Rental firms and demolition contractors must break out concrete walls, slabs and linings inside buildings. A person with a hand breaker is not safe there, and an excavator cannot get in. They need a remote-controlled demolition machine. It drives itself in through a doorway, stands firm and works a breaker on an arm, while the operator stands clear with a radio control box.

It must work under beams and through wall openings with the chisel square to the face. It may give off no exhaust, and it runs on a trailing cable from the site's socket. It meets dust, rubble and washing down. We sell it and its spares from a catalogue, so wearing joints must be renewable in an ordinary plant workshop.

| Target | Value |
|---|---|
| Yearly volume | 150 |
| Width when travelling | 1,050 mm at most |
| Mass with breaker | 1,250 kg at most |
| Ground taken up when working | 2.0 x 1.8 m at most |
| Reach of the chisel from the swing axis | 3.3 m outward |
| Reach of the chisel above the floor | 3.6 m |
| Rated load at the chisel's tip, full reach, any direction | 70 kg, at most 75% of the tipping load (ISO 10567), on slopes to 5° |
| Push along the chisel | 4 kN |
| Swing | endless while working |
| Travel | 2 km/h; 15° ramp |
| Supply | 400 V three-phase, 32 A, IEC 60309 plug; 11 kW motor |
| Air temperature | to 35 °C, working without pause |
| Stop by button, or on a lost radio link | performance level d, ISO 13849 |
| Factory cost | 40,000 euros at most |

The designer's answer:

**What 70 kg at full reach asks**

ISO 10567 turns a rated 70 kg into a tipping load of at least 70 / 0.75 = 93 kg. The worst direction is sideways, where the base is narrowest. The door allows a base 1.05 m wide and the work needs a wider one, so the machine must change its width.

**Standing wide, travelling narrow**

Rubber tracks carry the machine over rubble and finished floors. They could also be its base if there were enough ballast. At the full 1.05 m the tipping line would lie 0.525 m from the middle. Four folding outriggers put the foot pins at 0.677 m. That gains 1,120 kg x 0.152 m = 170 kg·m, for which a tail weight would need about 160 kg. The legs weigh about 79 kg and also level the machine, so they win.

I estimate the tipping load at 97 kg with the tip 3.70 m out on level ground. The rated 70 kg is 72% of that. Two cast-iron weights at the tail are part of this balance.

With the arm to one side, two feet carry nearly all of (1,120 + 70) x 9.81 = 11.7 kN. The front one stands nearer to the swing axis and may take 871 / 1,573 of it, 6.5 kN. Each leg's 55 mm cylinder can push its foot down with 8.3 kN in the working position and 7.6 kN with the leg fully down. One foot may see 7.3 kN when the arm points over a corner, which is an estimate. With the leg fully down that leaves 4%, so this load has to be worked out and the bore enlarged if it falls short.

**Oil for every motion**

The breaker needs 25 to 40 L/min of oil in any case. Electric actuators on the arm would be a second power system beside it, so cylinders and hydraulic motors do everything.

An 11 kW motor draws 21 A of the 32 A, behind a soft starter. It turns an 18 cm³ load-sensing pump: 18 x 2,930 rpm = 52.7 L/min, or about 52 after leakage. At 165 bar the power limiter leaves 34 L/min, which is still inside the breaker's range.

**Endless swing**

Hoses through the turret's middle would need a stop. A rotary union has none. Four legs and two tracks need two lines each, so it has twelve ways and a drain, and its slip ring carries the leg switches.

The turret turns on a sealed ball ring 470 mm across with internal teeth. A 160 cm³ motor drives it at 78/15 and gives 1.8 kN·m. On a 5° slope at full reach, arm and load ask for about 807 kg·m x 9.81 x sin 5° = 0.7 kN·m.

**An arm with one joint to spare**

Two sections and a tilting tool reach a given point and angle with the elbow either up or down, and a beam may block both. A third section lets the operator move the elbows while the chisel stays square. The sections are 605, 1,010 and 840 mm long, and the tip is 1,105 mm from the last pin.

At full reach, with the arm and breaker masses estimated and oil at 165 bar:

- **Shoulder:** needs 7.0 kN·m. A 70/40 cylinder pulls 42.8 kN at 191 mm, which is 8.2 kN·m.
- **First elbow:** needs 5.4 kN·m. A 70 mm cylinder pushes 63.5 kN at 203 mm, which is 12.9 kN·m.
- **Second elbow:** needs 2.8 kN·m. Two 45 mm cylinders give 5.4 kN·m with the sections in line, but only 2 x 26.2 kN x 54.6 mm = 2.86 kN·m at the end of their stroke. That is 2% to spare on estimated masses, so weighing must show whether thicker cylinders are needed.
- **Tilt:** needs about 1.2 kN·m and has at least 1.5 kN·m.

With the chisel pointing 50° down, a 4 kN push passes 1.54 m from the shoulder and asks 6.2 kN·m. The shoulder's cylinder gives about 14 kN·m when it pushes. The two elbows need 4.6 and 0.7 kN·m there, and have 11.6 and 8.1.

**Driving in**

Each travel motor gives 550 N·m at a 126 mm pitch radius, so both pull 8.7 kN. A 15° ramp takes 1,120 x 9.81 x sin 15° = 2.8 kN, plus about 1.1 kN of rolling drag. At 300° a second the speed is 2.4 km/h.

**Plate and weld, because of the price**

Cast arm sections would save welding, but each needs a pattern and machining, and 150 machines a year are too few to carry that cost. So the chassis, turret and arm are S355 plate, laser-cut, folded where needed and welded. The first arm section uses stock 60 x 80 x 5 box tube for its two legs. This asks for flat outlines, straight bends and pivots that are bored in line after welding.

The tail weights are the exception. They need mass in a curved, vented shape, so they are sand-cast. The hood is 2 mm sheet, with 3 mm grilles and a 4 mm skirt.

**Joints that a workshop can renew**

Pivot pins come in three diameters, 40, 30 and 20 mm, in hardened 42CrMo4. The arm sections, the legs' hinges and the coupler turn on pressed bronze bushes with grease nipples. A flat on each pivot pin's head lies against a welded stop, so wear stays in the bush. The feet's lugs have pressed bronze bushes too, since a worn lug would otherwise have to be cut off and a new one welded on. Theirs are 12 mm long, against 30 mm for the arm's on the same size of pin, and add a spare to the catalogue. They have no nipples and are greased when the pin goes in. Track rollers and idlers run on 6204 bearings behind lip seals.

Cylinders, pump, motors, valves, slew ring, union and hammer are bought.

**Heat, hoses and the stop**

Fans draw air in through the grilles, past motor and pump, and out through the cooler and the tail weights. If 4 kW of the 11 kW ends as heat, cooler, tank and cylinders at 110 W/K hold the oil 36 K over the air: 71 °C on a 35 °C day, and a few degrees more because the motor warms that air first.

Most arm hoses pass a guide behind the first section and run inside the second, the breaker's also inside the third, with loops at the joints. Each leg hose has a bow in the hull that pays out as the leg folds.

Each of a safety relay's two channels runs through one pole of the stop button and one of the receiver's two stop relays. Without the processor, the safety relay drops two contactors in series and the valves' supply. Plugs swapped on the controller board at a repair could leave the valves live after a stop, so each plug is keyed to its own socket, at the price of more plug types to stock.

**Building and servicing it**

1. Weld the frames, face the ring seats, bore the pivots and press in the bushes.
2. Fit travel drives, rollers, idlers and tracks, then the outriggers.
3. Fit the union, the slew ring and the turret frame.
4. Pin the first arm section and its cylinder while the sides are open.
5. Fit power pack, tank, valves, cooler and cabinet.
6. Pin the outer arm and the hitch, hook on the breaker and close the hood.

The roof lifts off after four screws. The anchor pin of the shoulder's cylinder is poorly placed: tank and power pack must come out first.

**Check against the brief**

- **Width:** met, 942 mm over the travel hubs.
- **Mass:** met by estimate, 1,120 kg; to be weighed.
- **Ground taken up:** met, about 1.72 x 1.54 m over the feet.
- **Reach:** met, 3.70 m outward and 4.04 m up.
- **Beams and openings:** not shown; the spare joint helps, but poses for typical openings have to be drawn before release.
- **Rated load:** 72% of tipping by estimate on level ground. Loaded, it tips at about 8° of slope, so on 5° about 97 - 27 x 5 / 8 = 80 kg tips it and 70 kg is 87%: missed. Levelling it with the legs draws the lower feet about 27 mm inward, so about 86 kg tips it and 70 kg is 81%: still missed, so about 20 kg more tail weight is needed; to be tested.
- **Push of 4 kN:** the cylinders have the force with the chisel pointing 50° down, but the front feet are about to lift. With the arm to the side, the feet behind the swing axis stand only 0.677 m from it instead of 0.871 m, so the same push lifts the feet under the arm: missed there. Longer legs and ballast have to be worked out within the brief's 1.8 m and 1,250 kg; to be tested.
- **Endless swing:** met while working. With a leg lifted over 50° the swing is limited, because tail and leg would meet.
- **Travel:** speed met, 2.4 km/h. The pull suffices for 15°; grip and balance are to be tested.
- **Supply:** met, 11 kW and 21 A at 400 V.
- **35 °C, dust and washing:** to be tested, above all the foam seal between cooler and weights.
- **Stop, level d:** to be validated.
- **Workshop repair:** met for pins, bushes and wheel bearings, those of the feet included.
- **Volume and cost:** not costed, so the 40,000 euros stay open until the parts list is priced. Laser-cut plate, stock tube, shared pin sizes and bought hydraulics serve them.

I accept some weak spots, but not the folded legs' clearance, which stays open, and one of those below, the beam's relief, must be cured before release; the model that follows still has it. The track is vulcanised to order, so it has no catalogue substitute. Folded legs pass the beams and weights with only millimetres to spare; if welding and casting tolerances add up to more, the legs must fold less far. The relief for each leg cylinder leaves about 6 mm of beam beside the hinge tube. If it tears, the machine can tip, so the need to stand firm counts as missed for now: the beam's strength, fatigue included, has to be worked out for the highest pressure that its cylinder's load-holding valve can trap, and proved on a leg loaded so, and thicker beam plates, if needed, would add mass. The pump's 180 bar give only 8.3 x 180 / 165 = 9.1 kN on the foot, and a push at a ceiling over one corner may load it with more. The arm has no angle sensors, so the operator steers by eye.

design.py (build123d, millimetres) builds the pieces and their assembly, and ends with product, the parts list, where each made piece names the folder of its shop programs. Part 1 of 5:

FILE: design.py
"""Tracked demolition robot with four outriggers, a slewing turret, a three-part arm and a hydraulic breaker."""

from cmath import phase, rect
from collections import defaultdict
from functools import cache
from math import acos, asin, cos, degrees, pi, radians, sin, tan
from typing import NamedTuple

from build123d import *


class Eye(NamedTuple):
    """A round end of an outline."""
    x: float
    y: float
    r: float


class PinSize(NamedTuple):
    head: float
    high: float
    screw: float
    seat: float
    bush: float
    flat: float
    stop: float


class Ram(NamedTuple):
    """A hydraulic cylinder. base and tip: widths of its eyes; side: where its load-holding valve stands."""
    bore: float
    rod: float
    tube: float
    pin: float
    neck: float
    closed: float
    stroke: float
    base: float
    tip: float
    side: float
    valve: float


# ---- Pivots. The robot faces -x and slews about z.
MAIN, MID, SMALL = 40, 30, 20  # pins, f7 in H8
PINS = {MAIN: PinSize(58, 8, 8, 48, 40, 22, 36), MID: PinSize(40, 6, 6, 36, 30, 16, 24), SMALL: PinSize(32, 5, 6, 26, 25, 11, 22)}
PLAY, PRESS, SLIP, LEAD, RELIEF = 0.06, 0.08, 0.4, 1, 1  # running fit, press fit, a tube in a cut hole, lead-in, grinding relief
END_PLAY, DRIVE_FIT, NECK = 0.5, 0.05, 2 * RELIEF  # between a link and its fork; press fit of hard steel; depth of the relief on the diameter
BEND = {2: 3, 3: 6, 4: 8, 5: 10, 6: 14, 8: 18}  # inside radius by thickness
PITCH = {3: 0.5, 4: 0.7, 5: 0.8, 6: 1, 8: 1.25, 10: 1.5, 12: 1.75, 18: 1, 20: 1.5, 22: 1.5, 25: 1.5, 30: 1.5}
CLEAR = {3: 3.4, 4: 4.5, 5: 5.5, 6: 6.6, 8: 9, 10: 11, 12: 13.5}

# ---- Tracks: x along, y up, z outboard
TRACK_Y, TRACK_W, TRACK_T = 380, 180, 10
CORD_R, WHEEL_Z, IDLER_X, WHEELBASE = 126, 212, -349, 900  # the steel cord is the pitch line: 11 pockets and 36 lugs, both at 72
PATH_W, PATH_T, PATH_SLOPE = 80, 10, 16  # the raised path that the wheels run on, inside the cord
WHEEL_R, SPROCKET_X = CORD_R - PATH_T, IDLER_X + WHEELBASE
LUGS, LUG_R, LUG_W, LUG_LEAD, POCKETS, SPROCKET_T = 36, 14, 22, 3, 11, 25  # drive lugs inside the band
POCKET_D, TOOTH_R, MUD_D, GUIDE_RING_T = 2 * LUG_R + 3, 4, 16, 8
IDLER_W, GROOVE_W, GROOVE_H = 55, 26, 16
BEARING_D, BEARING_W, BEARING_RING, WHEEL_BORE, AXLE_PLAY = 47, 14, 28.6, 40, 0.02  # 6204-2RS on a g6 axle that stands still
LIP_D, LIP_W, LIP_FIT, WHEEL_GAP, WHEEL_FLOAT = 25, 7, 0.03, 1, 0.1  # shaft seal 25 x 47 x 7 to DIN 3760
ROLLER_R, ROLLER_W, ROLLER_THREAD = 43, 70, (6, 15)
ROLLERS = [(-178 + 183 * k, WHEEL_Z - WHEEL_R + ROLLER_R) for k in range(4)]
FRAME_IN, FRAME_T, FRAME_LOW, FRAME_TOP, FRAME_FRONT, FRAME_END = 36, 8, 114, 280, -395, 412
YOKE_H, YOKE_T, YOKE_X = 44, 15, -215
GUIDE_END, GUIDE_H, GUIDE_T, BEAD_W = -147, 62, 6, 14
RECOIL, GREASE_L, GREASE_AT, SPRING_D, SPRING_L = 26, 74, 60, 54, 230  # the idler goes back 26, which frees 52 of track, and forward 19
TENSIONER, ARCH_X = RECOIL + GREASE_L + SPRING_L, -102
SKIDS, SKID_T = (-57, 248), 15
HUB_D, DRIVE_D, DRIVE_FLANGE, DRIVE_PCD, DRIVE_BOLTS, DRIVE_RIB_Y = 120, 110, 165, 143, 6, 48

# ---- Chassis
MIDDLE = 84
HULL_IN, HULL_T, BELLY_Z, BELLY_T, DECK_Z, SEAT_T = 165, 10, 208, 5, 350, 20
SEAT_X, DECK_Y, DECK_T, HATCH_T = 245, 250, 4, 3
HULL_TOP, HULL_MID = DECK_Z - SEAT_T, HULL_IN + HULL_T / 2
FRONT_UP, REAR_UP, REAR_KNEE = 70, 80, 620  # how far up its beam each deck is welded, below the folded legs
MANHOLE, MANHOLE_RIM, WEEP_D = 260, 24, 10  # under the union; holes that let water out
LASHING_D, LASHING_T, LASHING_AT = 30, 15, (-550, 246)  # eyes to lash and lift by
CROSS_X, CROSS_Z, CROSS_W, CROSS_H, CROSS_T = (-102, 260), 245, 80, 60, 5
DECK = [(-185, DECK_Z), (-340, DECK_Z), (-480, 332), (-550, 294)]

# ---- Outriggers: x outward, y up, z along the leaning hinge
LEAN, LEG_L, LEG_ANGLE, LEG_RANGE = 20, 445, -19, (-16, 104)
FOOT_PIN_Z = 95
BEAM_X, BEAM_Z = -653, FOOT_PIN_Z - LEG_L * sin(radians(LEG_ANGLE)) * cos(radians(LEAN))
BEAM_IN, BEAM_T, BEAM_TOP, BEAM_LOW, BEAM_EYE, BEAM_STRIP, STRIP_T = 15, 10, 110, -23, 38, 390, 6
LEG_PIVOT, LEG_ANCHOR = (256, 0), (232, 114)  # the cylinder's lug stands low enough for the leg to fold over it
BEAM_EYE_DROP, BEAM_THROAT = 2, (224, 62, 12)  # room for the cylinder's barrel when the leg is right down
BEAM_WINDOW = (96, 32)  # hoses to the legs
TOOLING = [(-212, 42), (212, 42)]  # holes for the boring fixture
LEG_T, LEG_ROOT, LEG_TIP, LEG_TOP, LEG_END = 5, 58, 34, (-50, 176), (500, 48)
LEG_TOE, LEG_NOTCH, LEG_RIM = (510, -36), 108, 33
LEG_BELLY, LEG_FLOOR_L, LEG_FLOOR_T, LEG_FLOOR_IN = [(37, -50), (374, -42)], 378, 5, 2  # the plate that closes the leg's box lies just inside this edge
SWITCH_D, SWITCH_L, SWITCH_OUT, SWITCH_R, SWITCH_ANGLE = 18, 36, 21, 58, 165  # inductive switch beside each hinge
LEG_LOBE = Eye(-14, 42, 26)  # on the inner wall: it covers the switch from a lift of 50 degrees on
SWITCH_AT = complex(*LEG_PIVOT) + rect(SWITCH_R, radians(SWITCH_ANGLE))
LEG_TUBE_D, LEG_TUBE, LEG_BOSS, ANKLE_D, ANKLE_IN = 60, 46.5, 11, 44, 27
FOOT_W, FOOT_TOE, FOOT_HEEL, FOOT_CUT, SOLE_T, FOOT_T, FOOT_PAD_T = 150, 95, -93, 22, 20, 6, 10
FOOT_LIP, FOOT_LIP_ANGLE, FOOT_PAD_IN = 36, 55, 13
FOOT_LUG_IN, FOOT_LUG_T, FOOT_RANGE = 14, 12, (-12, 18)

# ---- Slew ring and what stands on it
RING_D, BALL_D, RING_H, RACE_STEP, OUTER_PCD, INNER_PCD, RING_BOLTS = 470, 400, 55, 10, 446, 356, 20
INNER_PILOT, OUTER_PILOT, PILOT_PLAY, RECESS, RECESS_W = BALL_D - 2, RING_D - 2, 0.1, 4, 110  # each race is centred in a recess that is faced after welding
RING_Z = DECK_Z - RECESS
MODULE, RING_TEETH, PINION_TEETH = 4, 78, 15
PINION_AT, SLEW_FLANGE, SLEW_HOLES, SLEW_PILOT = rect(MODULE * (RING_TEETH - PINION_TEETH) / 2, radians(50)), 96, 76, 80
SLEW_SHAFT = 40
UNION_D, UNION_PCD, UNION_NECK, UNION_WAYS = 100, 124, (160, 56), 13  # six pairs and the drain
PORT_PITCH, PORT_ROWS, PORT_Z = 22, 24, 299  # G1/4, for nuts of 17 across flats
UNION_SEAL_Z, SOCKET_Z = RING_Z + RING_H - RECESS - 3.5, 250  # the pad squeezes 5 mm of foam round the union's neck; sockets for the legs' switches
ACCESS_D, ACCESS_AT, GEAR_GREASE = 30, rect(INNER_PCD / 2, radians(218)), rect(MODULE * RING_TEETH / 2 - MODULE, radians(205))  # each inner bolt in turn is slewed under the plug
RACE_GREASE = Pos(0, 0, RING_H / 2) * Rot(0, 0, 171) * Location(Plane.YZ.offset(RING_D / 2))
PORT_ANGLES = {"rear": 16, "track": 48, "drain": 80, "front": 112, "front switch": 100, "rear switch": 32}

# ---- Turret
RING_PAD_Z, RING_PAD_D, RING_PAD_T, BASE_T = RING_Z + RING_H - RECESS, 496, 25, 20
FLOOR = RING_PAD_Z + RING_PAD_T
BASE_Z = FLOOR - BASE_T
SEAT_TOOLING, PAD_TOOLING = UNION_PCD, 200  # circles of four holes for the facing fixture
TOWER_IN, TOWER_T, WALL_T, FLARE_X = 150, 15, 4, -262
SLOT_Y, SLOT_X, BULKHEAD_T = TOWER_IN + TOWER_T, 228, 6
ANCHOR, ANCHOR_IN, ANCHOR_T, ANCHOR_TOOLING = (478, 620), 33, 12, [(0, 450), (500, 460)]  # cylinder 1
HOOD_Y, HOOD_T, HOOD_LOW, HOOD_SEAM, CROWN_Y, CROWN_Z = 360, 2, 412, 786, 60, 938
SHOULDER_Z, SHOULDER_R = 895, 112
NOSE = [(-337, HOOD_LOW), (-350, 475), (-318, 616), (-260, 723), (-140, 828), (110, 947)]
CHEEK_Y, SKIRT_T, BAND = 208, 4, (648, 718)
SEAM_X, SEAM_LEAN, BACK_X, BACK_FLAT, BACK_SWEEP = 432, 7.7, 592, 150, 20
WEIGHT_T, WEIGHT_R, WEIGHT_PROUD, DRAFT = 14, 24, 8, 2
WEIGHT_BACK, WEIGHT_FLANK, CORE_SWEEP = 44, 30, 16  # walls of the counterweight's back, which thins toward the folded feet
HOOK_D, HOOK_SIDE, HOOK_TOP = 12, (24, 32), (160, 20)  # holes to hoist a weight by
STERN_X, STERN_T = 532, 8
WEIGHT_SCREWS, WEIGHT_POST_D = [(62, 470), (62, 620), (150, 740)], 28
INLET_Z, INLET_D, INLET_HOLES, EARTH_LUG = 692, 51, 60, 22
TERMINAL_BOX, TERMINAL_AT, TERMINAL_WALL, TERMINAL_LID_T = (120, 100, 55), (-15, 706), 3, 5  # over the inlet's terminals
TERMINAL_FEET, TERMINAL_EARTH, TERMINAL_GLAND, TERMINAL_POSTS = [(-36, 34), (34, 34)], (44, -26), (14, 28), (108, 88)
CABLE_EYE, CABLE_EYE_T = Eye(614, 590, 26), 6  # between the weights, for the site cable's stocking grip
LAMP_Y, LAMP_Z, LAMP_W, LAMP_BACK, LAMP_SCREW, LAMP_SOCKET = 300, 672, 80, -215, 22, 20
POSTS, POST_T = [(-135, 535), (350, 444)], 8  # the hood's rear screw is lower, to clear the tank
LUG_Y, LUG_UP, HOOD_LUG_T = 270, 24, 6
GRILLE_T, HATCH_X, ROOF_SLOTS = 3, 232, (420, 485)
SLOT_POST_W, SLOT_POST_T, PACK_ARCH = 40, 10, 785  # in the slot's rear corners; the left one ends over the power pack
SIDE_VENTS, SIDE_VENT_H = [(490, -60), (532, -160), (574, -128)], 28  # lower edge, rear end
GRILLE_Y, GRILLE_HALF = (HOOD_Y + CHEEK_Y) / 2, (HOOD_Y - CHEEK_Y) / 2
FRONT_VENTS, GRILLE_SCREWS = [(14, 58, GRILLE_HALF - 22), (68, 95, GRILLE_HALF - 10), (105, 132, GRILLE_HALF - 10)], [(36, s * (GRILLE_HALF - 13)) for s in (1, -1)]
SLIT, SLIT_PITCH = 9, 14  # air inlets behind the grilles, too narrow for a finger
ROOF_SCREWS, ROOF_SCREW_Z, ROOF_TAB_T, ROOF_TAB_LAP = (-50, 437), 700, 5, 10
PANEL_X, PANEL_W, PANEL_Y, PANEL_Z, PANEL_TOP, PANEL_PITCH, PANEL_T = 205, 150, 300, 820, 866, 66, 3

# ---- Power pack, tank, valves and cabinet
MOTOR_X, MOTOR_Y, MOTOR_H, MOTOR_L, MOUNT_D, MOUNT_H = 121, -198, 132, 385, 50, 20
FEET_A, FEET_B, FEET_C, FEET_K, FEET_T = 216, 178, 89, 12, 12  # IEC 132M B3
FEET_X, RAIL_T = FEET_C + FEET_B / 2, 20  # the flange hangs 10 over the slew ring's screws
RAIL_MOUNTS = {1: (-45, 22), -1: (-285, -28)}  # inner and outer rail: the mounts miss the slew ring, and their middle lies under the pack's centre of mass
MOTOR_Z = FLOOR + MOUNT_H + RAIL_T + MOTOR_H
MOUNTS = [(FEET_X + x, s * FEET_A / 2) for s, mounts in RAIL_MOUNTS.items() for x in mounts]
FLANGE_D, FLANGE_SPIGOT, FLANGE_PCD, FLANGE_T, SHAFT_D, SHAFT_L = 300, 230, 265, 14, 38, 80  # IEC 132 B5
PUMP_PILOT, PUMP_BOLTS, PUMP_SHAFT, PUMP_SHAFT_L, PUMP_L = 101.6, 146, 22.2, 41, 160  # SAE B
JAW_HUB, JAW_GAP = 45, 24  # jaw coupling, size 38
BELL_L = SHAFT_L + JAW_GAP + PUMP_SHAFT_L
GRUB_X, GRUB_L, MOUNT_STUD = -117, 20, 32
PUMP_INLET, PUMP_TAIL = (-50, 128, -63), 54  # its suction elbow
TANK_X, TANK_Y, TANK_L, TANK_W, TANK_H, TANK_T, TANK_END = 368, 199, 240, 286, 330, 3, 6
TANK_LID_T, GASKET_T, TANK_LIP, TANK_RIM = 8, 2, 4, 23
TANK_SCREWS = [(i * x, j * y) for x, y in ((106, 129), (35, 129), (106, 43)) for i in (1, -1) for j in (1, -1)]
STUB_Y, STUB_Z, STUB_SKEW, STUB_D, STUB_BORE, STUB_OUT, STUB_IN, CLIP_AT, CLIP_L = 128, 531, 45, 36, 31, 54, 26, 27, 15  # 1.2 m/s at full flow
RIB_ROOT, RIB_GAP, RIB_GAPS = 34, 4, (7, 14, 21)  # grooves between the ribs of its tail, from the mouth
DRAIN_X, DRAIN_Z, DRAIN_L, DROP_D, DROP_T, DROP_R, DROP_L = 290, 748, 30, 10, 1, 25, 130
LEAK_Y, LEAK_Z, SUMP_AT, PLUG_L = 90, 590, (85, 30), 14
TANK_FEET = [(-140, 17), (-140, 117), (140, -73), (140, 50)]
FILTER_AT, FILTER_D, FILTER_HOLES, BREATHER_AT, SENDER_AT = (55, 57), 76, 104, (-35, 97), (-35, 27)
VALVE_X, VALVE_Y, VALVE_H, SECTIONS, SECTION_W, VALVE_FEET = -12, 265, 110, 12, 30, (410, 90)
PRESSURE_PORT, SIGNAL_PORT, HOSE_Z, GROMMET_T = (-10, 519), (20, 519), 592, 6
COOLER_Z, COOLER_W, COOLER_H, COOLER_T, HEADER_W, COOLER_HOLES, SINK_D = 839, 364, 122, 45, 30, (392, 70), 13.6
FAN, FAN_T, COOLER_SEAL_W, COOLER_SEAL_T = 120, 38, 10, 12
BOX_Y, BOX_Z, BOX_L, BOX_W, BOX_H, BOX_T, BOX_END, ISOLATOR = -50, 786, 424, 156, 112, 2, 5, 20
BOX_RIM, SEAL_W = BOX_H - 3.5, 8  # the lid squeezes 5 mm of foam by 30%
BOX_X = SLOT_X + BULKHEAD_T + ISOLATOR + BOX_W / 2
ISOLATORS = [(y, z) for y in (-148, 100) for z in (815, 875)]
GLAND_X, GLAND_Z, BOX_EARTH = 54, 42, (30, -199)
GLANDS, LID_SCREWS = [(x, GLAND_Z) for x in (-GLAND_X, 0, GLAND_X)], [(x, BOX_H - 13) for x in (-50, 50)]
BOARD_Y, BOARD_L, BOARD_W, BOARD_T, STANDOFF, STANDOFF_D = 110, 130, 160, 1.6, 10, 4.2
BOARD_POSTS = [(x, y) for x in (-59, 59) for y in (-74, 0, 74)]
PLUGS = {"valves": (-52, 38), "start": (0, 68), "stop": (0, 58), "radio": (0, 48), "right lamp": (0, 38), "oil": (48, 60), "filter": (48, 50), "fans": (48, 40),
         "left lamp": (48, -30), "contactor": (48, -54), "supply": (30, -70), "position": (-20, -68)}
DEVICES = {"Motor protector": (90, 45, 78), "Contactor": (80, 45, 88), "Soft starter": (125, 45, 98), "Safety relay": (100, 22.5, 97)}
ROW = {"protector": ("Motor protector", -160), "K1": ("Contactor", -114), "K2": ("Contactor", -68), "starter": ("Soft starter", -22), "relay": ("Safety relay", 14)}
DEVICE_HOLES, RECEIVER_AT = 60, (-20, 730)
SUPPLY, SUPPLY_HOLES, SUPPLY_AT = (244, 68, 39), (230, 34), (62, 822)
AERIAL_X, AERIAL_D, AERIAL_H = 378, 22, 74  # it stands on the cabinet and looks through the roof

# ---- Arm. Each link: x along it, y toward its back, z across
SHOULDER = (265, 478)  # forward of the slew axis, above the floor
ARM1_L, ARM2_L, ARM3_L = 605, 1010, 840
ARM1_ANGLE, ARM2_ANGLE, ARM3_ANGLE, TOOL_ANGLE = 91, 30.3, -48.2, -50
ARM1_RANGE, ARM2_RANGE, ARM3_RANGE, TILT_RANGE = (-53, 37), (-50, 60), (-24, 96), (-100, 50)
ARM_T, TUBE_D = 6, 76
BOOM_BELLY_T, HEAD_PLATE_T, CHORD_T, FLARE_FLOOR_T, RIB_T = 10, 20, 8, 12, 8
HEEL_OUT, HEEL_T, HEEL_X, DIAPHRAGM_T = TOWER_IN - END_PLAY, 20, 50, 10
WAIST_X, WAIST_T, WAIST, ARM1_FRONT, ARM1_BACK = 285, 15, 80, -56, 50
SHIN_X, SHIN_W, SHIN_H, SHIN_T, SHIN_Z, SPLAY, KEEL_IN = HEEL_X + DIAPHRAGM_T, 60, 80, 5, 115, 8, 45
KEEL = [(SHIN_X, -4), (150, -4), (WAIST_X, ARM1_FRONT + 2)]
THIGH_X = WAIST_X + WAIST_T
ARM1_TOP, THIGH_NOTCH_R = [(470, ARM1_FRONT), (540, ARM1_BACK)], 12
FORK_T, FORK_OUT, WAIST_BOX, WAIST_BOX_L = 20, 120, (30, 60, 3), 80
GUIDE_Y, GUIDE_Z, GUIDE, LINER = 69, 95, (34, 92), (20, 85)  # without its liner the hose guide passes a nut of 27 across flats
RAM1_PIN, RAM2_BASE, RAM2_LUG_IN, LUG_T = (215, 85), (352, -87), 43, 12
ARM2_HALF, ARM2_TOP, ARM2_LOW, HEAD_X, HEAD_T, HEAD_IN = 50, 64, -42, 920, 15, 83
RAM2_PIN, PAD_T, RAM2_LUG_T = (816, -95), 15, 10
RAM3_BASE, RAM3_PIN, RAM3_Z, CLEVIS_IN, CLEVIS_T = (394, -96), (201, -105), 121, 13, 8
WING_Y, WING_T, LEDGE_Y, LEDGE_T, WING_X, WEB_T, WEB_LAND = 40, 12, -6, 15, (301, 405), 10, 5
ARM3_IN, ARM3_TOP, ARM3_LOW, FLARE_Y, FLARE_T = 46, 38, -44, -54, 4
HORN = [(42, 174), (4, 170), (-20, 145), (-20, 60)]
RAM4_BASE, LINK_PIVOT = (30, 128), (729, 0)
LINK_L, LINK_IN, LINK_T, RAM4_PIN = 273, 57, 12, (201, 41)
LINK_TUBE_D, TIP_TUBE_D, HORN_BOSS_D = 50, 66, 42
TIP_PAD_T, SHELF_T, TAB_T, TAB_AT, TAB_LEAN = 12, 4, 5, (396, -42), 20
COUPLER_L, COUPLER_W, COUPLER_H, COUPLER_T, SADDLE = 208, 80, 50, 4, 25
GUARD_T, GUARD_TOP, GUARD_SCREWS, SLEEVE_TOP, SLEEVE_SCREWS = 3, 40, (55, 85), 33, (-58, -80)
RAMS = {
    "Lift": Ram(70, 40, 82, MID, 34, 544, 320, 65, 65, 0, 14),  # closed, it stops arm 1 clear of the bell housing
    "Reach": Ram(70, 36, 84, MID, 28, 653, 416, 85, 129, 180, 14),
    "Dipper": Ram(45, 25, 52, SMALL, 22, 475, 366, 25, 25, 90, 12),
    "Tilt": Ram(50, 30, 58, MID, 26, 524, 342, 91, 113, 180, 14),
    "Leg": Ram(55, 25, 63, MID, 30, 335, 201, 29, 27, 180, 12),  # its stroke ends stop the leg clear of the beam and the weights
}
RAM_BASE, PISTON_L, GLAND_L = 8, 26, 28

# ---- Hitch and breaker: x toward the chisel
HITCH_PIN, HITCH_IN, HITCH_T, HITCH_OUT, HITCH_X = (47, 179), LINK_IN, 15, 92, 104
HOOK_PIN, LOCK_PIN, HITCH_FLOOR_T, BLOCK_T = (141, 276), (141, -10), 12, 25
BLOCK_AT, BLOCK_HOLES, BLOCK_WINDOW, BLOCK_COVER_T = (74, 58), (36, 120), (65, 25), 3
LOCK_CAP_H, LOCK_CAP_BORE = 14, 20
WEDGE_T, WEDGE_ANGLE, WEDGE_HEAD, KEEPER_X, KEEPER_W, KEEPER_T, KEEPERS = 25, 6, (-86, -72), 172, 26, 15, (-41, 13)  # 20 of draw take up 2 of wear
WEDGE_TIP, CATCH_Y, SPACER_D, TOOL_PLAY = 48, 37, 46, 1
CHEEK_IN, CHEEK_T, ADAPTER_X, ADAPTER_T, COLLAR_T = 100, 12, 266, 20, 15
BUMPER = [(272, 306), (204, 384)]
TOOL_Y, MOUTH_X, MOUTH, SNOUT_X, SNOUT, CASE_T = 136, ADAPTER_X + ADAPTER_T + COLLAR_T, (104, 108), 764, (51, 61), 5
FLANGE_BOLTS = [(y, z) for y in (-119, 119) for z in (-65, 0, 65)]
SNOUT_T, NOSE_D, NOSE_L, BUSH_D, BUSH_X, BUSH_END = 12, 80, 36, 58, 715, 835
BUSH_SEAT, BUSH_SEAT_L, FOLLOW, RETAINER_L = 62, 48, 5, 68  # FOLLOW: how far the piston drives the chisel
CHISEL_D, CHISEL_X, CHISEL_TIP, POINT_L, POINT_D = 45, 615, 1097, 102, 10
HAMMER_BOLTS, RETAINER_X, RETAINER_D, CHISEL_RUN, BLOW, BUFFER_T = 100, 665, 16, 20, 40, 10
ANVIL_D, ANVIL_L, FLAT_RUN = 38, 22, CHISEL_RUN + 4  # the chisel's struck end, and the flat for its retainer
RETAINER_Y, RETAINER_BOSS, PULLER, SERVICE_PORT = CHISEL_D / 2 + 1, 46, (6, 10), (648, 716, 8, 39)  # on the underside
PASTE_X, PASTE_D, PASTE_GROOVES, PASTE_W, FRONT_HEAD_D = 703, 49, (26, 90), 4, 74
CLAMP_Y, CLAMP_X, CLAMP_Z, BRACKET_T = 297, 160, 30, 6


# ======================================================================== Drawing aids
HERE, FLIP = Location(), Rot(180, 0, 0)
UPRIGHT, ACROSS = Location(Plane.XZ), Location(Plane.YZ)
ON_END = (Align.CENTER, Align.CENTER, Align.MIN)
FAR = 2000


def xy(p):
    return p.real, p.imag


def span(a, b):
    return complex(*b[:2]) - complex(*a[:2])


def aim(a, b):
    """The frame at a whose x points to b."""
    return Pos(*a[:2]) * Rot(0, 0, degrees(phase(span(a, b))))


def trace(knots, closed):
    """Lines and arcs through corners (x, y), rounded corners (x, y, r) and eyes, counter-clockwise."""
    runs = []
    for a, b in zip(knots, [*knots[1:], *knots[:closed]]):
        ra, rb = (k.r if isinstance(k, Eye) else 0 for k in (a, b))
        way = rect(1, phase(span(a, b)) + asin((ra - rb) / abs(span(a, b))))
        runs.append([complex(*a[:2]) - 1j * way * ra, complex(*b[:2]) - 1j * way * rb, way])
    arcs = []
    for k in range(not closed, len(runs)):
        if len(knots[k]) == 3:
            before, after, at, r = runs[k - 1], runs[k], complex(*knots[k][:2]), knots[k][2]
            turn = phase(after[2] / before[2])
            if isinstance(knots[k], Eye):
                turn %= 2 * pi
            else:
                before[1], after[0] = (at + way * r * tan(abs(turn) / 2) for way in (-before[2], after[2]))
                at = before[1] + 1j * before[2] * r * turn / abs(turn)
            arcs.append(Edge.make_three_point_arc(xy(before[1]), xy(at + (before[1] - at) * rect(1, turn / 2)), xy(after[0])))
    return [Edge.make_line(xy(a), xy(b)) for a, b, _ in runs] + arcs


def outline(*knots):
    face = Face(Wire.combine(trace(knots, True), tol=1e-6)[0])
    return face if face.normal_at().Z > 0 else -face


def both_sides(*knots):
    """An outline that is symmetric about x, from its half on +y."""
    return outline(*[(x, -y, *r) for x, y, *r in knots], *knots[::-1])


def oblong(x0, x1, y0, y1, *r):
    return outline((x0, y0, *r), (x1, y0, *r), (x1, y1, *r), (x0, y1, *r))


def centred(length, width, *r):
    return oblong(-length / 2, length / 2, -width / 2, width / 2, *r)


def circle_of(pcd, count, start=0):
    return [xy(rect(pcd / 2, radians(start + 360 * k / count))) for k in range(count)]


def corners(length, width, x=0, y=0):
    return [(x + i * length / 2, y + j * width / 2) for i in (-1, 1) for j in (-1, 1)]


def prism(face, plane=Plane.XY, low=-FAR, high=FAR):
    return Solid.extrude(plane.offset(low) * face, plane.z_dir * (high - low))


def rod(d, low, high, at=HERE):
    return at * Solid.make_cylinder(d / 2, high - low, Plane.XY.offset(low))


def block(x0, x1, y0, y1, z0, z1, *r):
    return prism(oblong(x0, x1, y0, y1, *r), low=z0, high=z1)


def cut(*shapes):
    add(shapes, mode=Mode.SUBTRACT)


def holes(d, *centres, at=HERE, low=-FAR, high=FAR):
    cut(*(rod(d, low, high, at * Pos(*c)) for c in centres))


def turned(*profile, mode=Mode.ADD):
    """Revolves a section given as (diameter, z), with a radius where a corner is round."""
    revolve(Plane.XZ * outline(*[(d / 2, *rest) for d, *rest in profile]), Axis.Z, mode=mode)


def bent(path, t):
    return [path[0], *[(*p, BEND[t]) for p in path[1:-1]], path[-1]]


def strip(path, plane=Plane.XY):
    """The skin of a sheet that follows the path; it faces to the right of it."""
    return [plane.offset(FAR / 2) * Face.extrude(edge, (0, 0, -FAR)) for edge in trace(path, False)]


def sheet(skin, t, within=(), without=()):
    """Trims a skin and gives it its thickness, so that all edges are square to the sheet."""
    for room in within:
        skin = [f for face in skin for part in face.intersect(room) or [] for f in part.faces()]
    for room in without:
        skin = [f for face in skin for f in (face - room).faces()]
    thicken(skin, t)


def duct(rows, r):
    """The skin of a tapered duct along x between two rows (x, y0, y1, half width), with round corners."""
    (xa, *a), (xb, *b) = rows
    form = prism(outline((xa, a[0]), (xb, b[0]), (xb, b[1]), (xa, a[1]))).intersect(prism(both_sides((xa, a[2]), (xb, b[2])), Plane.XZ)).solid()
    form = form.fillet(r, [e for e in form.edges() if abs(e.tangent_at().X) > 0.5])
    return [f for f in form.faces() if abs(f.normal_at().X) < 0.9]


def plate(face, t, *bores):
    """A flat plate; each bore is (diameter, centre, centre, ...)."""
    with BuildPart() as part:
        extrude(face, t)
        for d, *centres in bores:
            holes(d, *centres)
    return part.part


def ring(outer, inner, length, lead=LEAD):
    with BuildPart() as part:
        Cylinder(outer / 2, length, align=ON_END)
        Hole(inner / 2)
        chamfer(part.edges().filter_by(GeomType.CIRCLE), lead)
    return part.part


def pivot_tube(outer, half, pin):
    """A link's bearing tube, with a shouldered seat for a bush in each end."""
    seat, deep = PINS[pin].seat, PINS[pin].bush
    end = [(outer, half - LEAD), (outer - 2 * LEAD, half), (seat + 2 * LEAD, half), (seat, half - LEAD), (seat, half - deep), (pin + 2, half - deep)]
    with BuildPart() as part:
        turned(*end, *[(d, -z) for d, z in end[::-1]])
        holes(6, (0, 0), at=ACROSS, low=0)  # M6 for the grease nipple
    return part.part


def box_section(w, h, wall, low, high):
    with BuildPart() as part:
        with BuildSketch(Plane.XY.offset(low)):
            RectangleRounded(w, h, 2 * wall)
            RectangleRounded(w - 2 * wall, h - 2 * wall, wall, mode=Mode.SUBTRACT)
        extrude(amount=high - low)
    return part.part


def mirrored(shape, about):
    with BuildPart() as part:
        add(shape)
        mirror(about=about, mode=Mode.REPLACE)
    return part.part


# ======================================================================== Pins and bushes
def pin(d, half, pivot=True):
    """A headed pin through a fork that is 2 x half wide; its end is tapped for the cap's screw, and a pivot's head has a flat for its stop."""
    size, shank, neck = PINS[d], d - PLAY, d - NECK
    with BuildPart() as part:
        turned((0, -half), (shank - 2 * LEAD, -half), (shank, LEAD - half), (shank, half - 3 * RELIEF), (neck, half - 2 * RELIEF), (neck, half, RELIEF),
               (size.head, half), (size.head, half + size.high - 2), (size.head - 4, half + size.high), (0, half + size.high))
        holes(size.screw, (0, 0), high=2.5 * size.screw - half)
        if pivot:
            cut(block(size.flat, FAR, -FAR, FAR, 0, FAR))
    return part.part


def pin_stop(d):
    """Welded to the fork, it fills out the flat of the pin's head, so that the pin turns in the greased bush only"""
    size = PINS[d]
    with BuildPart() as part:
        Cylinder(size.head / 2 + 2, size.high, align=ON_END)
        add(prism(oblong(size.flat + SLIP / 2, FAR, -size.stop / 2, size.stop / 2)), mode=Mode.INTERSECT)
    return part.part


def cap(d):
    size = PINS[d]
    sunk = (2.24 * size.screw - CLEAR[size.screw]) / 2  # ISO 10642
    with BuildPart() as part:
        turned((CLEAR[size.screw], 0), (size.head, 0), (size.head, size.high - 2), (size.head - 4, size.high),
               (2.24 * size.screw, size.high), (CLEAR[size.screw], size.high - sunk))
    return part.part


def bush(d):
    """Its bore closes to d as it is pressed in."""
    return ring(PINS[d].seat + PRESS, d + PRESS, PINS[d].bush, LEAD / 2)


GRIPS = {
    "Shoulder pin": (MAIN, SLOT_Y), "Elbow pin": (MAIN, FORK_OUT), "Hitch pin": (MAIN, HITCH_OUT),
    "Leg pin": (MAIN, LEG_TUBE + END_PLAY + LEG_BOSS), "Foot pin": (MID, ANKLE_IN + LEG_BOSS), "Beam pin": (MID, BEAM_IN + BEAM_T),
    "Lift pin": (MID, ANCHOR_IN + ANCHOR_T), "Reach pin": (MID, RAM2_LUG_IN + LUG_T), "Link pin": (MID, LINK_IN + LINK_T),
    "Boom pin": (MID, ARM2_HALF + PAD_T + RAM2_LUG_T), "Horn pin": (MID, ARM3_IN + ARM_T + CLEVIS_T),
    "Adapter pin": (MID, CHEEK_IN + CHEEK_T), "Dipper pin": (SMALL, CLEVIS_IN + CLEVIS_T),
}


def make_shoulder_pin():
    return pin(*GRIPS["Shoulder pin"])


def make_elbow_pin():
    return pin(*GRIPS["Elbow pin"])


def make_hitch_pin():
    return pin(*GRIPS["Hitch pin"])


def make_leg_pin():
    return pin(*GRIPS["Leg pin"])


def make_foot_pin():
    return pin(*GRIPS["Foot pin"])


def make_beam_pin():
    return pin(*GRIPS["Beam pin"])


def make_lift_pin():
    return pin(*GRIPS["Lift pin"])


def make_reach_pin():
    return pin(*GRIPS["Reach pin"])


def make_link_pin():
    return pin(*GRIPS["Link pin"])


def make_boom_pin():
    return pin(*GRIPS["Boom pin"])


def make_horn_pin():
    return pin(*GRIPS["Horn pin"])


def make_adapter_pin():
    return pin(*GRIPS["Adapter pin"], pivot=False)


def make_dipper_pin():
    return pin(*GRIPS["Dipper pin"])


def make_cap_40():
    return cap(MAIN)


def make_cap_30():
    return cap(MID)


def make_cap_20():
    return cap(SMALL)


def make_lock_cap():
    """Its collar shields the screw."""
    size = PINS[MID]
    cone = [(d, size.high + (d - 2.24 * size.screw) / 2) for d in (LOCK_CAP_BORE, CLEAR[size.screw])]
    with BuildPart() as part:
        turned((CLEAR[size.screw], 0), (size.head, 0), (size.head, LOCK_CAP_H - 2), (size.head - 4, LOCK_CAP_H), (LOCK_CAP_BORE, LOCK_CAP_H), *cone)
    return part.part


def make_bush_40():
    return bush(MAIN)


def make_bush_30():
    return bush(MID)


def make_foot_bush():
    """As long as the foot's lug is thick."""
    return ring(PINS[MID].seat + PRESS, MID + PRESS, FOOT_LUG_T, LEAD / 2)


def make_pin_stop_40():
    return pin_stop(MAIN)


def make_pin_stop_30():
    return pin_stop(MID)


def make_pin_stop_20():
    return pin_stop(SMALL)


# ======================================================================== Chassis
def beam_back(up):
    """A point (x, z) on the back of the front beam."""
    return xy(complex(BEAM_X, BEAM_Z) + complex(BEAM_IN + BEAM_T, up) * rect(1, radians(-LEAN)))


def beam_rear(up):
    x, z = beam_back(up)
    return 2 * MIDDLE - x, z


MANHOLE_SCREWS = circle_of(MANHOLE + MANHOLE_RIM, 4, 45)
FRONT_DECK = [*bent(DECK, DECK_T)[:-1], (*DECK[-1], BEND[DECK_T] + DECK_T), beam_back(FRONT_UP)]
REAR_DECK = bent([(SEAT_X, HULL_TOP), (REAR_KNEE, HULL_TOP), beam_rear(REAR_UP)], DECK_T)


def make_hull_side():
    """Belly, decks and beams close the two sides into a box, which takes the twist of one loaded foot."""
    top = [*FRONT_DECK[:0:-1], (-SEAT_X, DECK_Z), (-SEAT_X, HULL_TOP), *REAR_DECK[1:]]
    with BuildPart() as part:
        extrude(outline(beam_back(BEAM_LOW + 1), *top, beam_rear(BEAM_LOW + 1)), HULL_T)
        cut(*(Pos(x, CROSS_Z) * prism(centred(CROSS_W + SLIP, CROSS_H + SLIP, 2 * CROSS_T)) for x in CROSS_X))
        holes(66, (SPROCKET_X - 113, 272))  # hoses to the travel drive
    return part.part


def make_lashing_eye():
    wall = HULL_IN + HULL_T
    return plate(outline((wall, -36), Eye(wall + 40, 0, 30), (wall, 36)), LASHING_T, (LASHING_D, (wall + 40, 0)))


def make_belly():
    x, z = beam_back(0)
    half = MIDDLE - x - (BELLY_Z + BELLY_T - z) * tan(radians(LEAN))
    return plate(centred(2 * half, 2 * HULL_IN), BELLY_T, (MANHOLE, (0, 0)), (6, *MANHOLE_SCREWS))


def make_belly_hatch():
    return plate(Face(Wire.make_circle(MANHOLE / 2 + MANHOLE_RIM)), HATCH_T, (CLEAR[6], *MANHOLE_SCREWS), (WEEP_D, (0, 0)))


def race_seat(pilot, low):
    cut(rod(pilot + PILOT_PLAY, low, low + RECESS) - rod(pilot - 2 * RECESS_W, low, low + RECESS))


def make_ring_seat(faced=True):
    with BuildPart() as part:
        extrude(centred(2 * SEAT_X, 2 * DECK_Y, 20), SEAT_T)
        holes(12, *circle_of(INNER_PCD, RING_BOLTS))
        holes(UNION_D + 1, (0, 0))
        holes(8, *circle_of(UNION_PCD, 4, 45))
        holes(CLEAR[5], *circle_of(SEAT_TOOLING, 4))
        holes(WEEP_D, *circle_of(INNER_PILOT - 2 * RECESS_W + 2 * WEEP_D, 2, 90))
        if faced:
            race_seat(INNER_PILOT, SEAT_T - RECESS)
    return part.part


def make_cross_tube():
    reach = TRACK_Y - FRAME_IN - FRAME_T
    return box_section(CROSS_W, CROSS_H, CROSS_T, -reach, reach)


def deck_end(knee, end):
    """The x at which a deck's square edge touches the leaning beam."""
    way = span(knee, end) / abs(span(knee, end))
    return end[0] - way.real * DECK_T * tan(radians(LEAN) - asin(way.imag))


def make_rear_deck():
    with BuildPart() as part:
        sheet(strip(REAR_DECK[::-1], Plane.XZ), DECK_T, [block(0, deck_end(*REAR_DECK[-2:]), -HULL_MID, HULL_MID, 0, FAR)])
    return part.part


def make_deck_cover():
    plan = both_sides((deck_end(*FRONT_DECK[-2:]), HULL_MID), (DECK[-1][0] - 18, HULL_MID, 15), (DECK[-1][0] - 5, DECK_Y - 45), (DECK[-2][0] - 8, DECK_Y), (0, DECK_Y))
    with BuildPart() as part:
        sheet(strip(FRONT_DECK, Plane.XZ), DECK_T, [prism(plan)], [rod(RING_D + 10, 0, FAR)])
    return part.part


def make_beam_face():
    (px, py), (ax, ay) = LEG_PIVOT, LEG_ANCHOR
    end = [(px - 50, BEAM_LOW), Eye(px, py - BEAM_EYE_DROP, BEAM_EYE), BEAM_THROAT, Eye(ax, ay, 27), (ax - 42, BEAM_TOP, 25)]
    other = [Eye(-k.x, *k[1:]) if isinstance(k, Eye) else (-k[0], *k[1:]) for k in end[::-1]]
    return plate(outline(*end, *other), BEAM_T, (LEG_TUBE_D + SLIP, (px, py), (-px, py)), (MID, (ax, ay), (-ax, ay)), (CLEAR[5], *TOOLING))


def make_beam_back():
    with BuildPart() as part:
        add(make_beam_face())
        cut(*(Pos(s * BEAM_WINDOW[0], BEAM_WINDOW[1]) * prism(outline(Eye(-20, 0, 18), Eye(20, 0, 18))) for s in (1, -1)))
        holes(SWITCH_D, *[(s * SWITCH_AT.real, SWITCH_AT.imag) for s in (1, -1)])
    return part.part


def make_beam_strip():
    return plate(centred(BEAM_STRIP, 2 * BEAM_IN), STRIP_T)


def make_beam_tube():
    return pivot_tube(LEG_TUBE_D, LEG_TUBE, MAIN)


# ======================================================================== Tracks
def axle_slot():
    """Open toward -x."""
    r = (SMALL + SLIP) / 2
    return outline((-ROLLER_R, r), (-ROLLER_R, -r), Eye(0, 0, r))


def frame_side(*rear):
    """One wall of a track frame, slotted for the rollers' axles and for the idler's yoke, which stops on its slot's end."""
    extrude(outline((YOKE_X - 25, FRAME_TOP), (FRAME_FRONT, FRAME_TOP - 28), (FRAME_FRONT, FRAME_LOW + 41), (FRAME_FRONT + 40, FRAME_LOW), *rear), FRAME_T)
    cut(prism(oblong(-FAR, YOKE_X + RECOIL, WHEEL_Z - (YOKE_H + SLIP) / 2, WHEEL_Z + (YOKE_H + SLIP) / 2)))
    cut(*(Pos(*spot) * Rot(0, 0, 90) * prism(axle_slot()) for spot in ROLLERS))


def make_frame_outer():
    with BuildPart() as part:
        frame_side((FRAME_END, FRAME_LOW), (FRAME_END, FRAME_TOP))
    return part.part


def make_frame_inner():
    with BuildPart() as part:
        frame_side((FRAME_END, FRAME_LOW), Eye(SPROCKET_X, WHEEL_Z, 90), (FRAME_END, FRAME_TOP))
        holes(DRIVE_D + SLIP, (SPROCKET_X, WHEEL_Z))
        holes(CLEAR[10], *circle_of(DRIVE_PCD, DRIVE_BOLTS), at=Pos(SPROCKET_X, WHEEL_Z))
    return part.part


def make_frame_top():
    return plate(oblong(YOKE_X, FRAME_END, -FRAME_IN, FRAME_IN), FRAME_T, (30, (YOKE_X + YOKE_T + GREASE_AT, 0)))  # for the grease gun


def make_drive_rib():
    """It stiffens the wall that carries the travel drive"""
    return plate(outline((-235, 0), (-55, 0), (-55, 8), (-100, 30), (-160, 30), (-235, 8)), FRAME_T)


def make_frame_web():
    return plate(oblong(-24, FRAME_TOP - FRAME_T - WHEEL_Z, -FRAME_IN, FRAME_IN), FRAME_T, (SMALL + SLIP, (0, 0)))


def make_frame_arch():
    """It ties the walls over the tensioner"""
    return plate(oblong(0, FRAME_TOP - FRAME_T - WHEEL_Z, -FRAME_IN, FRAME_IN), FRAME_T, (SPRING_D + 2, (0, 0)))


def make_yoke_guide():
    return plate(oblong(FRAME_FRONT, GUIDE_END, -GUIDE_H / 2, GUIDE_H / 2, 4), GUIDE_T)


def make_frame_bead():
    """It stiffens the outer wall's free end."""
    return plate(oblong(FRAME_END - BEAD_W, FRAME_END, FRAME_LOW, FRAME_TOP, 3), GUIDE_T)


def make_track_skid():
    """A pair of them carries the top run, and guides its lugs between them."""
    high = WHEEL_Z + WHEEL_R - FRAME_TOP - 1
    return plate(outline((-43, 0), (43, 0), (43, high, 15), (-43, high, 15)), SKID_T)


def make_yoke_arm():
    """The track's pull holds the idler's axle in its slot."""
    return plate(oblong(-28, YOKE_X - IDLER_X, -YOKE_H / 2, YOKE_H / 2) - axle_slot(), YOKE_T)

def make_yoke_bridge():
    return plate(centred(YOKE_H, 2 * (FRAME_IN - END_PLAY)), YOKE_T, (SMALL + SLIP, (0, 0)))


def track_wheel(r, width):
    """A wheel with a groove that clears the track's lugs, and a shouldered seat for a bearing and its seal in each face."""
    half, floor = width / 2, width / 2 - LIP_W - BEARING_W
    side = [(2 * (r - GROOVE_H), GROOVE_W / 2), (2 * r, GROOVE_W / 2), (2 * r, half - 2), (2 * r - 4, half),
            (BEARING_D + 2 * LEAD, half), (BEARING_D, half - LEAD), (BEARING_D, floor), (WHEEL_BORE, floor)]
    with BuildPart() as part:
        turned(*side, *[(d, -z) for d, z in side[::-1]])
    return part.part


def make_wheel_bearing_inner():
    return ring(BEARING_RING, SMALL, BEARING_W, LEAD / 2)


def make_wheel_bearing_outer():
    return ring(BEARING_D, BEARING_RING + PLAY, BEARING_W, LEAD / 2)


def make_wheel_seal():
    return ring(BEARING_D, LIP_D, LIP_W, LEAD / 2)


def make_seal_ring():
    """Hardened, plunge-ground for the seal's lip and pressed onto the axle. It leads the wheel's side load from the bearing to the frame."""
    return ring(LIP_D, SMALL - AXLE_PLAY - LIP_FIT, LIP_W + WHEEL_GAP - WHEEL_FLOAT, LEAD / 2)


def wheel_spacer(width):
    """Between the inner rings, so that the seal rings don't load the balls."""
    return ring(LIP_D, SMALL + SLIP / 2, width - 2 * (LIP_W + BEARING_W), LEAD / 2)


def make_idler_spacer():
    return wheel_spacer(IDLER_W)


def make_roller_spacer():
    return wheel_spacer(ROLLER_W)


def make_idler():
    return track_wheel(WHEEL_R, IDLER_W)


def make_roller():
    return track_wheel(ROLLER_R, ROLLER_W)


def make_idler_axle():
    with BuildPart() as part:
        Cylinder((SMALL - AXLE_PLAY) / 2, 2 * (FRAME_IN + FRAME_T) - SLIP)
        chamfer(part.edges().filter_by(GeomType.CIRCLE), LEAD)
    return part.part


def make_roller_axle():
    """It lies in both walls of the frame. Its caps draw them onto the seal rings, and so clamp rings, bearings and spacer."""
    half = FRAME_IN + FRAME_T - END_PLAY
    with BuildPart() as part:
        Cylinder((SMALL - AXLE_PLAY) / 2, 2 * half)
        chamfer(part.edges().filter_by(GeomType.CIRCLE), LEAD)
        for end in (HERE, FLIP):
            holes(ROLLER_THREAD[0], (0, 0), at=end, low=half - ROLLER_THREAD[1])
    return part.part


def make_sprocket():
    """Mud leaves each pocket by the window at its root."""
    with BuildPart() as part:
        with BuildSketch() as teeth:
            Circle(WHEEL_R)
            with PolarLocations(WHEEL_R, POCKETS):
                Circle(POCKET_D / 2, mode=Mode.SUBTRACT)
            fillet(teeth.vertices(), TOOTH_R)
            with PolarLocations(WHEEL_R - POCKET_D / 2, POCKETS):
                Circle(MUD_D / 2, mode=Mode.SUBTRACT)
        extrude(amount=SPROCKET_T)
        holes(HUB_D + SLIP, (0, 0))
        holes(CLEAR[10], *circle_of(DRIVE_PCD, DRIVE_BOLTS))
    return part.part


def make_guide_ring():
    """One on each face of the sprocket, welded to every tooth: the lugs run between them."""
    return plate(Face(Wire.make_circle(WHEEL_R)), GUIDE_RING_T, (2 * (WHEEL_R - LUG_R), (0, 0)))


def make_track():
    """About the sprocket's axis. The lugs are evenly spaced along the cord."""
    quarter, lugs = pi * CORD_R / 2, []
    for k in range(LUGS // 2 + 1):
        s = k * (4 * quarter + 2 * WHEELBASE) / LUGS
        along = min(max(s - quarter, 0), WHEELBASE)
        turn = degrees((s - along) / CORD_R)
        lugs += [Pos(-along, 0) * Rot(0, 0, way * turn) * Pos(WHEEL_R, 0) for way in ((1, -1) if 0 < k < LUGS // 2 else (1,))]
    with BuildPart() as lug:
        Cylinder(LUG_R, LUG_W)
        chamfer(lug.edges().filter_by(GeomType.CIRCLE), LUG_LEAD)
        split(bisect_by=Plane.YZ.offset(PATH_T / 2), keep=Keep.BOTTOM)
    section = both_sides((WHEEL_R, PATH_W / 2), (CORD_R, PATH_W / 2 + PATH_SLOPE), (CORD_R, TRACK_W / 2), (CORD_R + TRACK_T, TRACK_W / 2))
    with BuildPart() as part:
        for end in (Rot(0, 0, -90), Pos(-WHEELBASE, 0) * Rot(0, 0, 90)):
            revolve(end * UPRIGHT * section, Axis(end.position, Z), 180)
            add(end * prism(section, Plane.XZ, 0, WHEELBASE))
        add([place * lug.part for place in lugs])
    return part.part


def make_travel_motor():
    with BuildPart() as part:
        turned((0, -180), (DRIVE_D - 10, -180), (DRIVE_D, -175), (DRIVE_D, -FRAME_IN), (DRIVE_FLANGE, -FRAME_IN), (DRIVE_FLANGE, -24), (70, -24), (70, 40), (0, 40))
        holes(10, *circle_of(DRIVE_PCD, DRIVE_BOLTS))
    return part.part


def make_travel_hub():
    with BuildPart() as part:
        turned((0, 40.1), (70.1, 40.1), (70.1, -23), (DRIVE_FLANGE, -23), (DRIVE_FLANGE, -SPROCKET_T / 2), (HUB_D, -SPROCKET_T / 2),
               (HUB_D, 78), (HUB_D - 8, 82), (100, 82), (96, 88), (52, 88), (50, 91), (0, 91))
        holes(10, *circle_of(DRIVE_PCD, DRIVE_BOLTS))
    return part.part


def make_tensioner():
    """Ram, grease cylinder, and the cage of a spring 50 x 254 to ISO 10243 that is fitted at 217."""
    with BuildPart() as part:
        turned((0, -YOKE_T + 2), (SMALL, -YOKE_T + 2), (SMALL, 0), (32, 0), (32, RECOIL), (46, RECOIL), (46, RECOIL + GREASE_L), (SPRING_D, RECOIL + GREASE_L),
               (SPRING_D, TENSIONER), (SMALL, TENSIONER), (SMALL, TENSIONER + FRAME_T), (0, TENSIONER + FRAME_T))
        add(rod(9, 0, 38, Pos(0, 0, GREASE_AT) * ACROSS))  # grease valve
    return part.part


# ======================================================================== Outriggers
def leg_half(side, edge, *without):
    """Half of the tapered leg: one wall and half of its back."""
    back, length = aim(LEG_TOP, LEG_END), abs(span(LEG_TOP, LEG_END))
    rows = [(s, -300, 0, LEG_ROOT + (LEG_TIP - LEG_ROOT) * s / length) for s in (-50, length + 50)]
    bosses = [rod(LEG_TUBE_D + 2 * SLIP, -FAR, FAR), rod(ANKLE_D + 2 * SLIP, -FAR, FAR, Pos(LEG_L, 0))]
    with BuildPart() as part:
        sheet([back * f for f in duct(rows, BEND[LEG_T] + LEG_T)], -LEG_T,
              [prism(edge, Plane.XY, *sorted((0, side * FAR))), back * block(0, FAR, -FAR, FAR, -FAR, FAR)],
              [*bosses, back * block(length, FAR, -22, FAR, -FAR, FAR), *without])
    return part.part


@cache
def make_leg_outer_left():
    edge = outline((-55, 200), (-55, 143), Eye(0, 0, 46), LEG_BELLY[0], (*LEG_BELLY[1], 30), (408, -50), (416, -68), LEG_TOE, (495, 20), (520, 200))
    return leg_half(1, edge, prism(oblong(-FAR, LEG_NOTCH, -FAR, LEG_RIM, 20), Plane.XZ))


@cache
def make_leg_inner_left():
    edge = outline((LEG_NOTCH, 200), (LEG_NOTCH, 72, 40), LEG_LOBE, Eye(0, 0, 42), *LEG_BELLY, (409, -48), (504, -16), (495, 20), (520, 200))
    return leg_half(-1, edge)


def make_leg_outer_right():
    return mirrored(make_leg_outer_left(), Plane.XY)


def make_leg_inner_right():
    return mirrored(make_leg_inner_left(), Plane.XY)


LEG_FLOOR = aim(*LEG_BELLY) * Pos(0, LEG_FLOOR_IN + LEG_FLOOR_T) * UPRIGHT


def make_leg_floor():
    """It takes the sideways push of the leaning hinge; its forked ends let the welds run out softly."""
    def half(x):
        along = (aim(LEG_TOP, LEG_END).inverse() * LEG_FLOOR * Pos(x, 0, LEG_FLOOR_T)).position.X
        return x, LEG_ROOT - LEG_T - SLIP / 2 + (LEG_TIP - LEG_ROOT) * along / abs(span(LEG_TOP, LEG_END))

    ends = [half(x) for x in (-4, LEG_FLOOR_L)]
    return plate(both_sides(*ends), LEG_FLOOR_T, *[(2 * (y - LEG_FLOOR_T), (x, 0)) for x, y in ends])


def make_leg_switch():
    """z from the beam's back toward the leg, with its lock nut."""
    with BuildPart() as part:
        extrude(hexagon(24), 4)
        add(rod(SWITCH_D, SWITCH_OUT - SWITCH_L, SWITCH_OUT))
    return part.part


def make_leg_end():
    half = LEG_TIP - LEG_T
    return plate(both_sides((0, half, BEND[LEG_T] + 1), (58, half - 0.9)), LEG_T)


def make_leg_boss():
    return ring(LEG_TUBE_D, MAIN, LEG_BOSS)


def make_ankle_boss():
    return ring(ANKLE_D, MID, LEG_BOSS)


def foot_plan(heel, inset=0):
    toe, half, corner = FOOT_TOE - inset, FOOT_W / 2 - inset, FOOT_CUT - inset / 2
    return both_sides((heel, half), (toe - corner, half), (toe, half - corner))


def foot_layer(t):
    """From the face where steel and rubber are bonded; both turn up at the heel."""
    lip = xy(FOOT_HEEL + rect(FOOT_LIP, radians(180 - FOOT_LIP_ANGLE)))
    with BuildPart() as part:
        sheet(strip([lip, (FOOT_HEEL, 0, BEND[FOOT_T] + FOOT_T), (FOOT_TOE + 5, 0)], Plane.XZ), t, [prism(foot_plan(-FAR))])
    return part.part


def make_sole():
    return foot_layer(SOLE_T)


def make_foot_plate():
    return foot_layer(-FOOT_T)


def make_foot_pad():
    return plate(foot_plan(FOOT_HEEL + FOOT_PAD_IN, FOOT_PAD_IN), FOOT_PAD_T, (10, *corners(124, 88)))  # plug welds


def foot_lug(z):
    """It leans with the hinge, and stands on the edge at z."""
    low = -(FOOT_PIN_Z - SOLE_T - FOOT_T - FOOT_PAD_T + z * sin(radians(LEAN))) / cos(radians(LEAN))
    return plate(outline((-34, low), (34, low), Eye(0, 0, 25)), FOOT_LUG_T, (PINS[MID].seat, (0, 0)))


def make_foot_lug_long():
    return foot_lug(FOOT_LUG_IN)


def make_foot_lug_short():
    return foot_lug(-FOOT_LUG_IN - FOOT_LUG_T)


# ======================================================================== Cylinders: base pin at the origin, rod along x
def gland_x(ram):
    return ram.neck + RAM_BASE + PISTON_L + ram.stroke + GLAND_L


def ram_eye(ram, width, way):
    r, web = 0.8 * ram.pin, min(width, 40) / 2
    add(rod(2 * r, -width / 2, width / 2))
    add(block(*sorted((0, way * (ram.neck + 1))), -0.6 * r, 0.6 * r, -web, web))


def barrel(name):
    ram = RAMS[name]
    front, valve = gland_x(ram), Rot(ram.side, 0, 0)
    pipe = HERE if name == "Leg" else valve
    with BuildPart() as part:
        add(rod(ram.tube, ram.neck, front, ACROSS))
        chamfer(part.edges().filter_by(GeomType.CIRCLE), 2)
        ram_eye(ram, ram.base, 1)
        add(valve * block(ram.neck + 4, ram.neck + 44, 0, ram.tube / 2 + ram.valve, -14, 14))
        add(pipe * rod(8, ram.neck + 20, front - GLAND_L, Pos(0, ram.tube / 2 + 3) * ACROSS))  # pipe to the rod side
        if name == "Leg":
            add(block(ram.neck + 4, ram.neck + 28, 0, ram.tube / 2 + 8, -14, 14))  # the pipe leaves on top, clear of the leg's hinge
        if name == "Dipper":
            add(rod(ram.tube + 6, front - 16, front - 3, ACROSS))  # gland nut
        if name == "Tilt":
            add(block(GUARD_SCREWS[0] - 9, GUARD_SCREWS[1] + 9, 0, GUARD_TOP, -10, 10))
            holes(6, *[(x, 0) for x in GUARD_SCREWS], at=UPRIGHT, high=8 - GUARD_TOP)
        cut(rod(ram.bore, ram.neck + RAM_BASE, front - GLAND_L, ACROSS), rod(ram.rod + 0.1, front - GLAND_L, front, ACROSS))
        holes(ram.pin + 0.1, (0, 0))
    return part.part


def piston_rod(name):
    """About its own pin."""
    ram = RAMS[name]
    tail = ram.neck + RAM_BASE - ram.closed
    with BuildPart() as part:
        add(rod(ram.bore - 0.1, tail, tail + PISTON_L, ACROSS))
        add(rod(ram.rod, tail, -ram.neck, ACROSS))
        ram_eye(ram, ram.tip, -1)
        if name == "Reach":
            add(rod(84, -16, 16))  # spherical bearing
        if name == "Tilt":
            add(block(SLEEVE_SCREWS[1] - 9, -ram.neck, -18, SLEEVE_TOP, -18, 18))
            holes(6, *[(x, 0) for x in SLEEVE_SCREWS], at=UPRIGHT, high=12 - SLEEVE_TOP)
        holes(ram.pin + 0.1, (0, 0))
    return part.part


# ======================================================================== Slew
def gear_outline(teeth, low, high, thinner):
    """Involute teeth between two radii, one of them on +x; thinner is taken off each flank."""
    pitch, pressure = MODULE * teeth / 2, radians(20)
    base = pitch * cos(pressure)
    roll = [acos(min(base / r, 1)) for r in (low, pitch, high)]
    flank = [(r, pi / 2 / teeth - thinner / pitch + tan(pressure) - pressure - tan(a) + a) for r, a in zip((low, pitch, high), roll)]
    edges = []
    for k in range(teeth):
        up, down, ahead = ([xy(rect(r, 2 * pi * n / teeth + s * a)) for r, a in flank] for n, s in ((k, -1), (k, 1), (k + 1, -1)))
        edges += [Edge.make_three_point_arc(*up), Edge.make_line(up[2], down[2]), Edge.make_three_point_arc(*down[::-1]), Edge.make_line(down[0], ahead[0])]
    return Face(Wire(edges))


MESH = Rot(0, 0, degrees(phase(PINION_AT)))


def make_inner_race():
    pitch = MODULE * RING_TEETH / 2
    with BuildPart() as part:
        Cylinder(INNER_PILOT / 2, RING_H - RACE_STEP, align=ON_END)
        chamfer(part.edges().sort_by(Axis.Z)[0], LEAD / 2)
        with Locations((0, 0, RING_H / 2)):
            Torus(BALL_D / 2, 10)  # the row of balls
        cut(MESH * prism(gear_outline(RING_TEETH, pitch - 0.7 * MODULE, pitch + 1.25 * MODULE, -0.1)))
        holes(CLEAR[12], *circle_of(INNER_PCD, RING_BOLTS))
    return part.part


def make_outer_race():
    with BuildPart() as part:
        add([rod(RING_D, RACE_STEP, RING_H - 2 * RECESS), rod(OUTER_PILOT, RACE_STEP, RING_H)])
        chamfer(part.edges().sort_by(Axis.Z)[-1], LEAD / 2)
        holes(BALL_D + 2, (0, 0))
        with Locations((0, 0, RING_H / 2)):
            Torus(BALL_D / 2, 10.1, mode=Mode.SUBTRACT)
        holes(12, *circle_of(OUTER_PCD, RING_BOLTS), low=RING_H - 28)
        holes(6, (0, 0), at=RACE_GREASE, low=(BALL_D - RING_D) / 2)
    return part.part


def make_slew_motor():
    with BuildPart() as part:
        extrude(centred(SLEW_FLANGE, SLEW_FLANGE, 10), 14)
        turned((0, -BASE_T), (SLEW_PILOT, -BASE_T), (SLEW_PILOT, 14), (86, 14), (86, 62), (78, 64), (78, 92), (86, 94), (86, 145), (0, 145))
        holes(SLEW_SHAFT + 0.1, (0, 0), high=40)
        add(block(-24, 24, 0, 48, 100, 140))  # ports and crossover valves
        holes(CLEAR[10], *corners(SLEW_HOLES, SLEW_HOLES))
    return part.part


def make_slew_pinion():
    pitch, top = MODULE * PINION_TEETH / 2, RING_Z + RING_H - RACE_STEP - FLOOR
    with BuildPart() as part:
        add(MESH * prism(gear_outline(PINION_TEETH, pitch - 1.25 * MODULE, pitch + MODULE, 0.1), low=DECK_Z + 1 - FLOOR, high=top))
        add(rod(SLEW_SHAFT, top, 39.9))
    return part.part
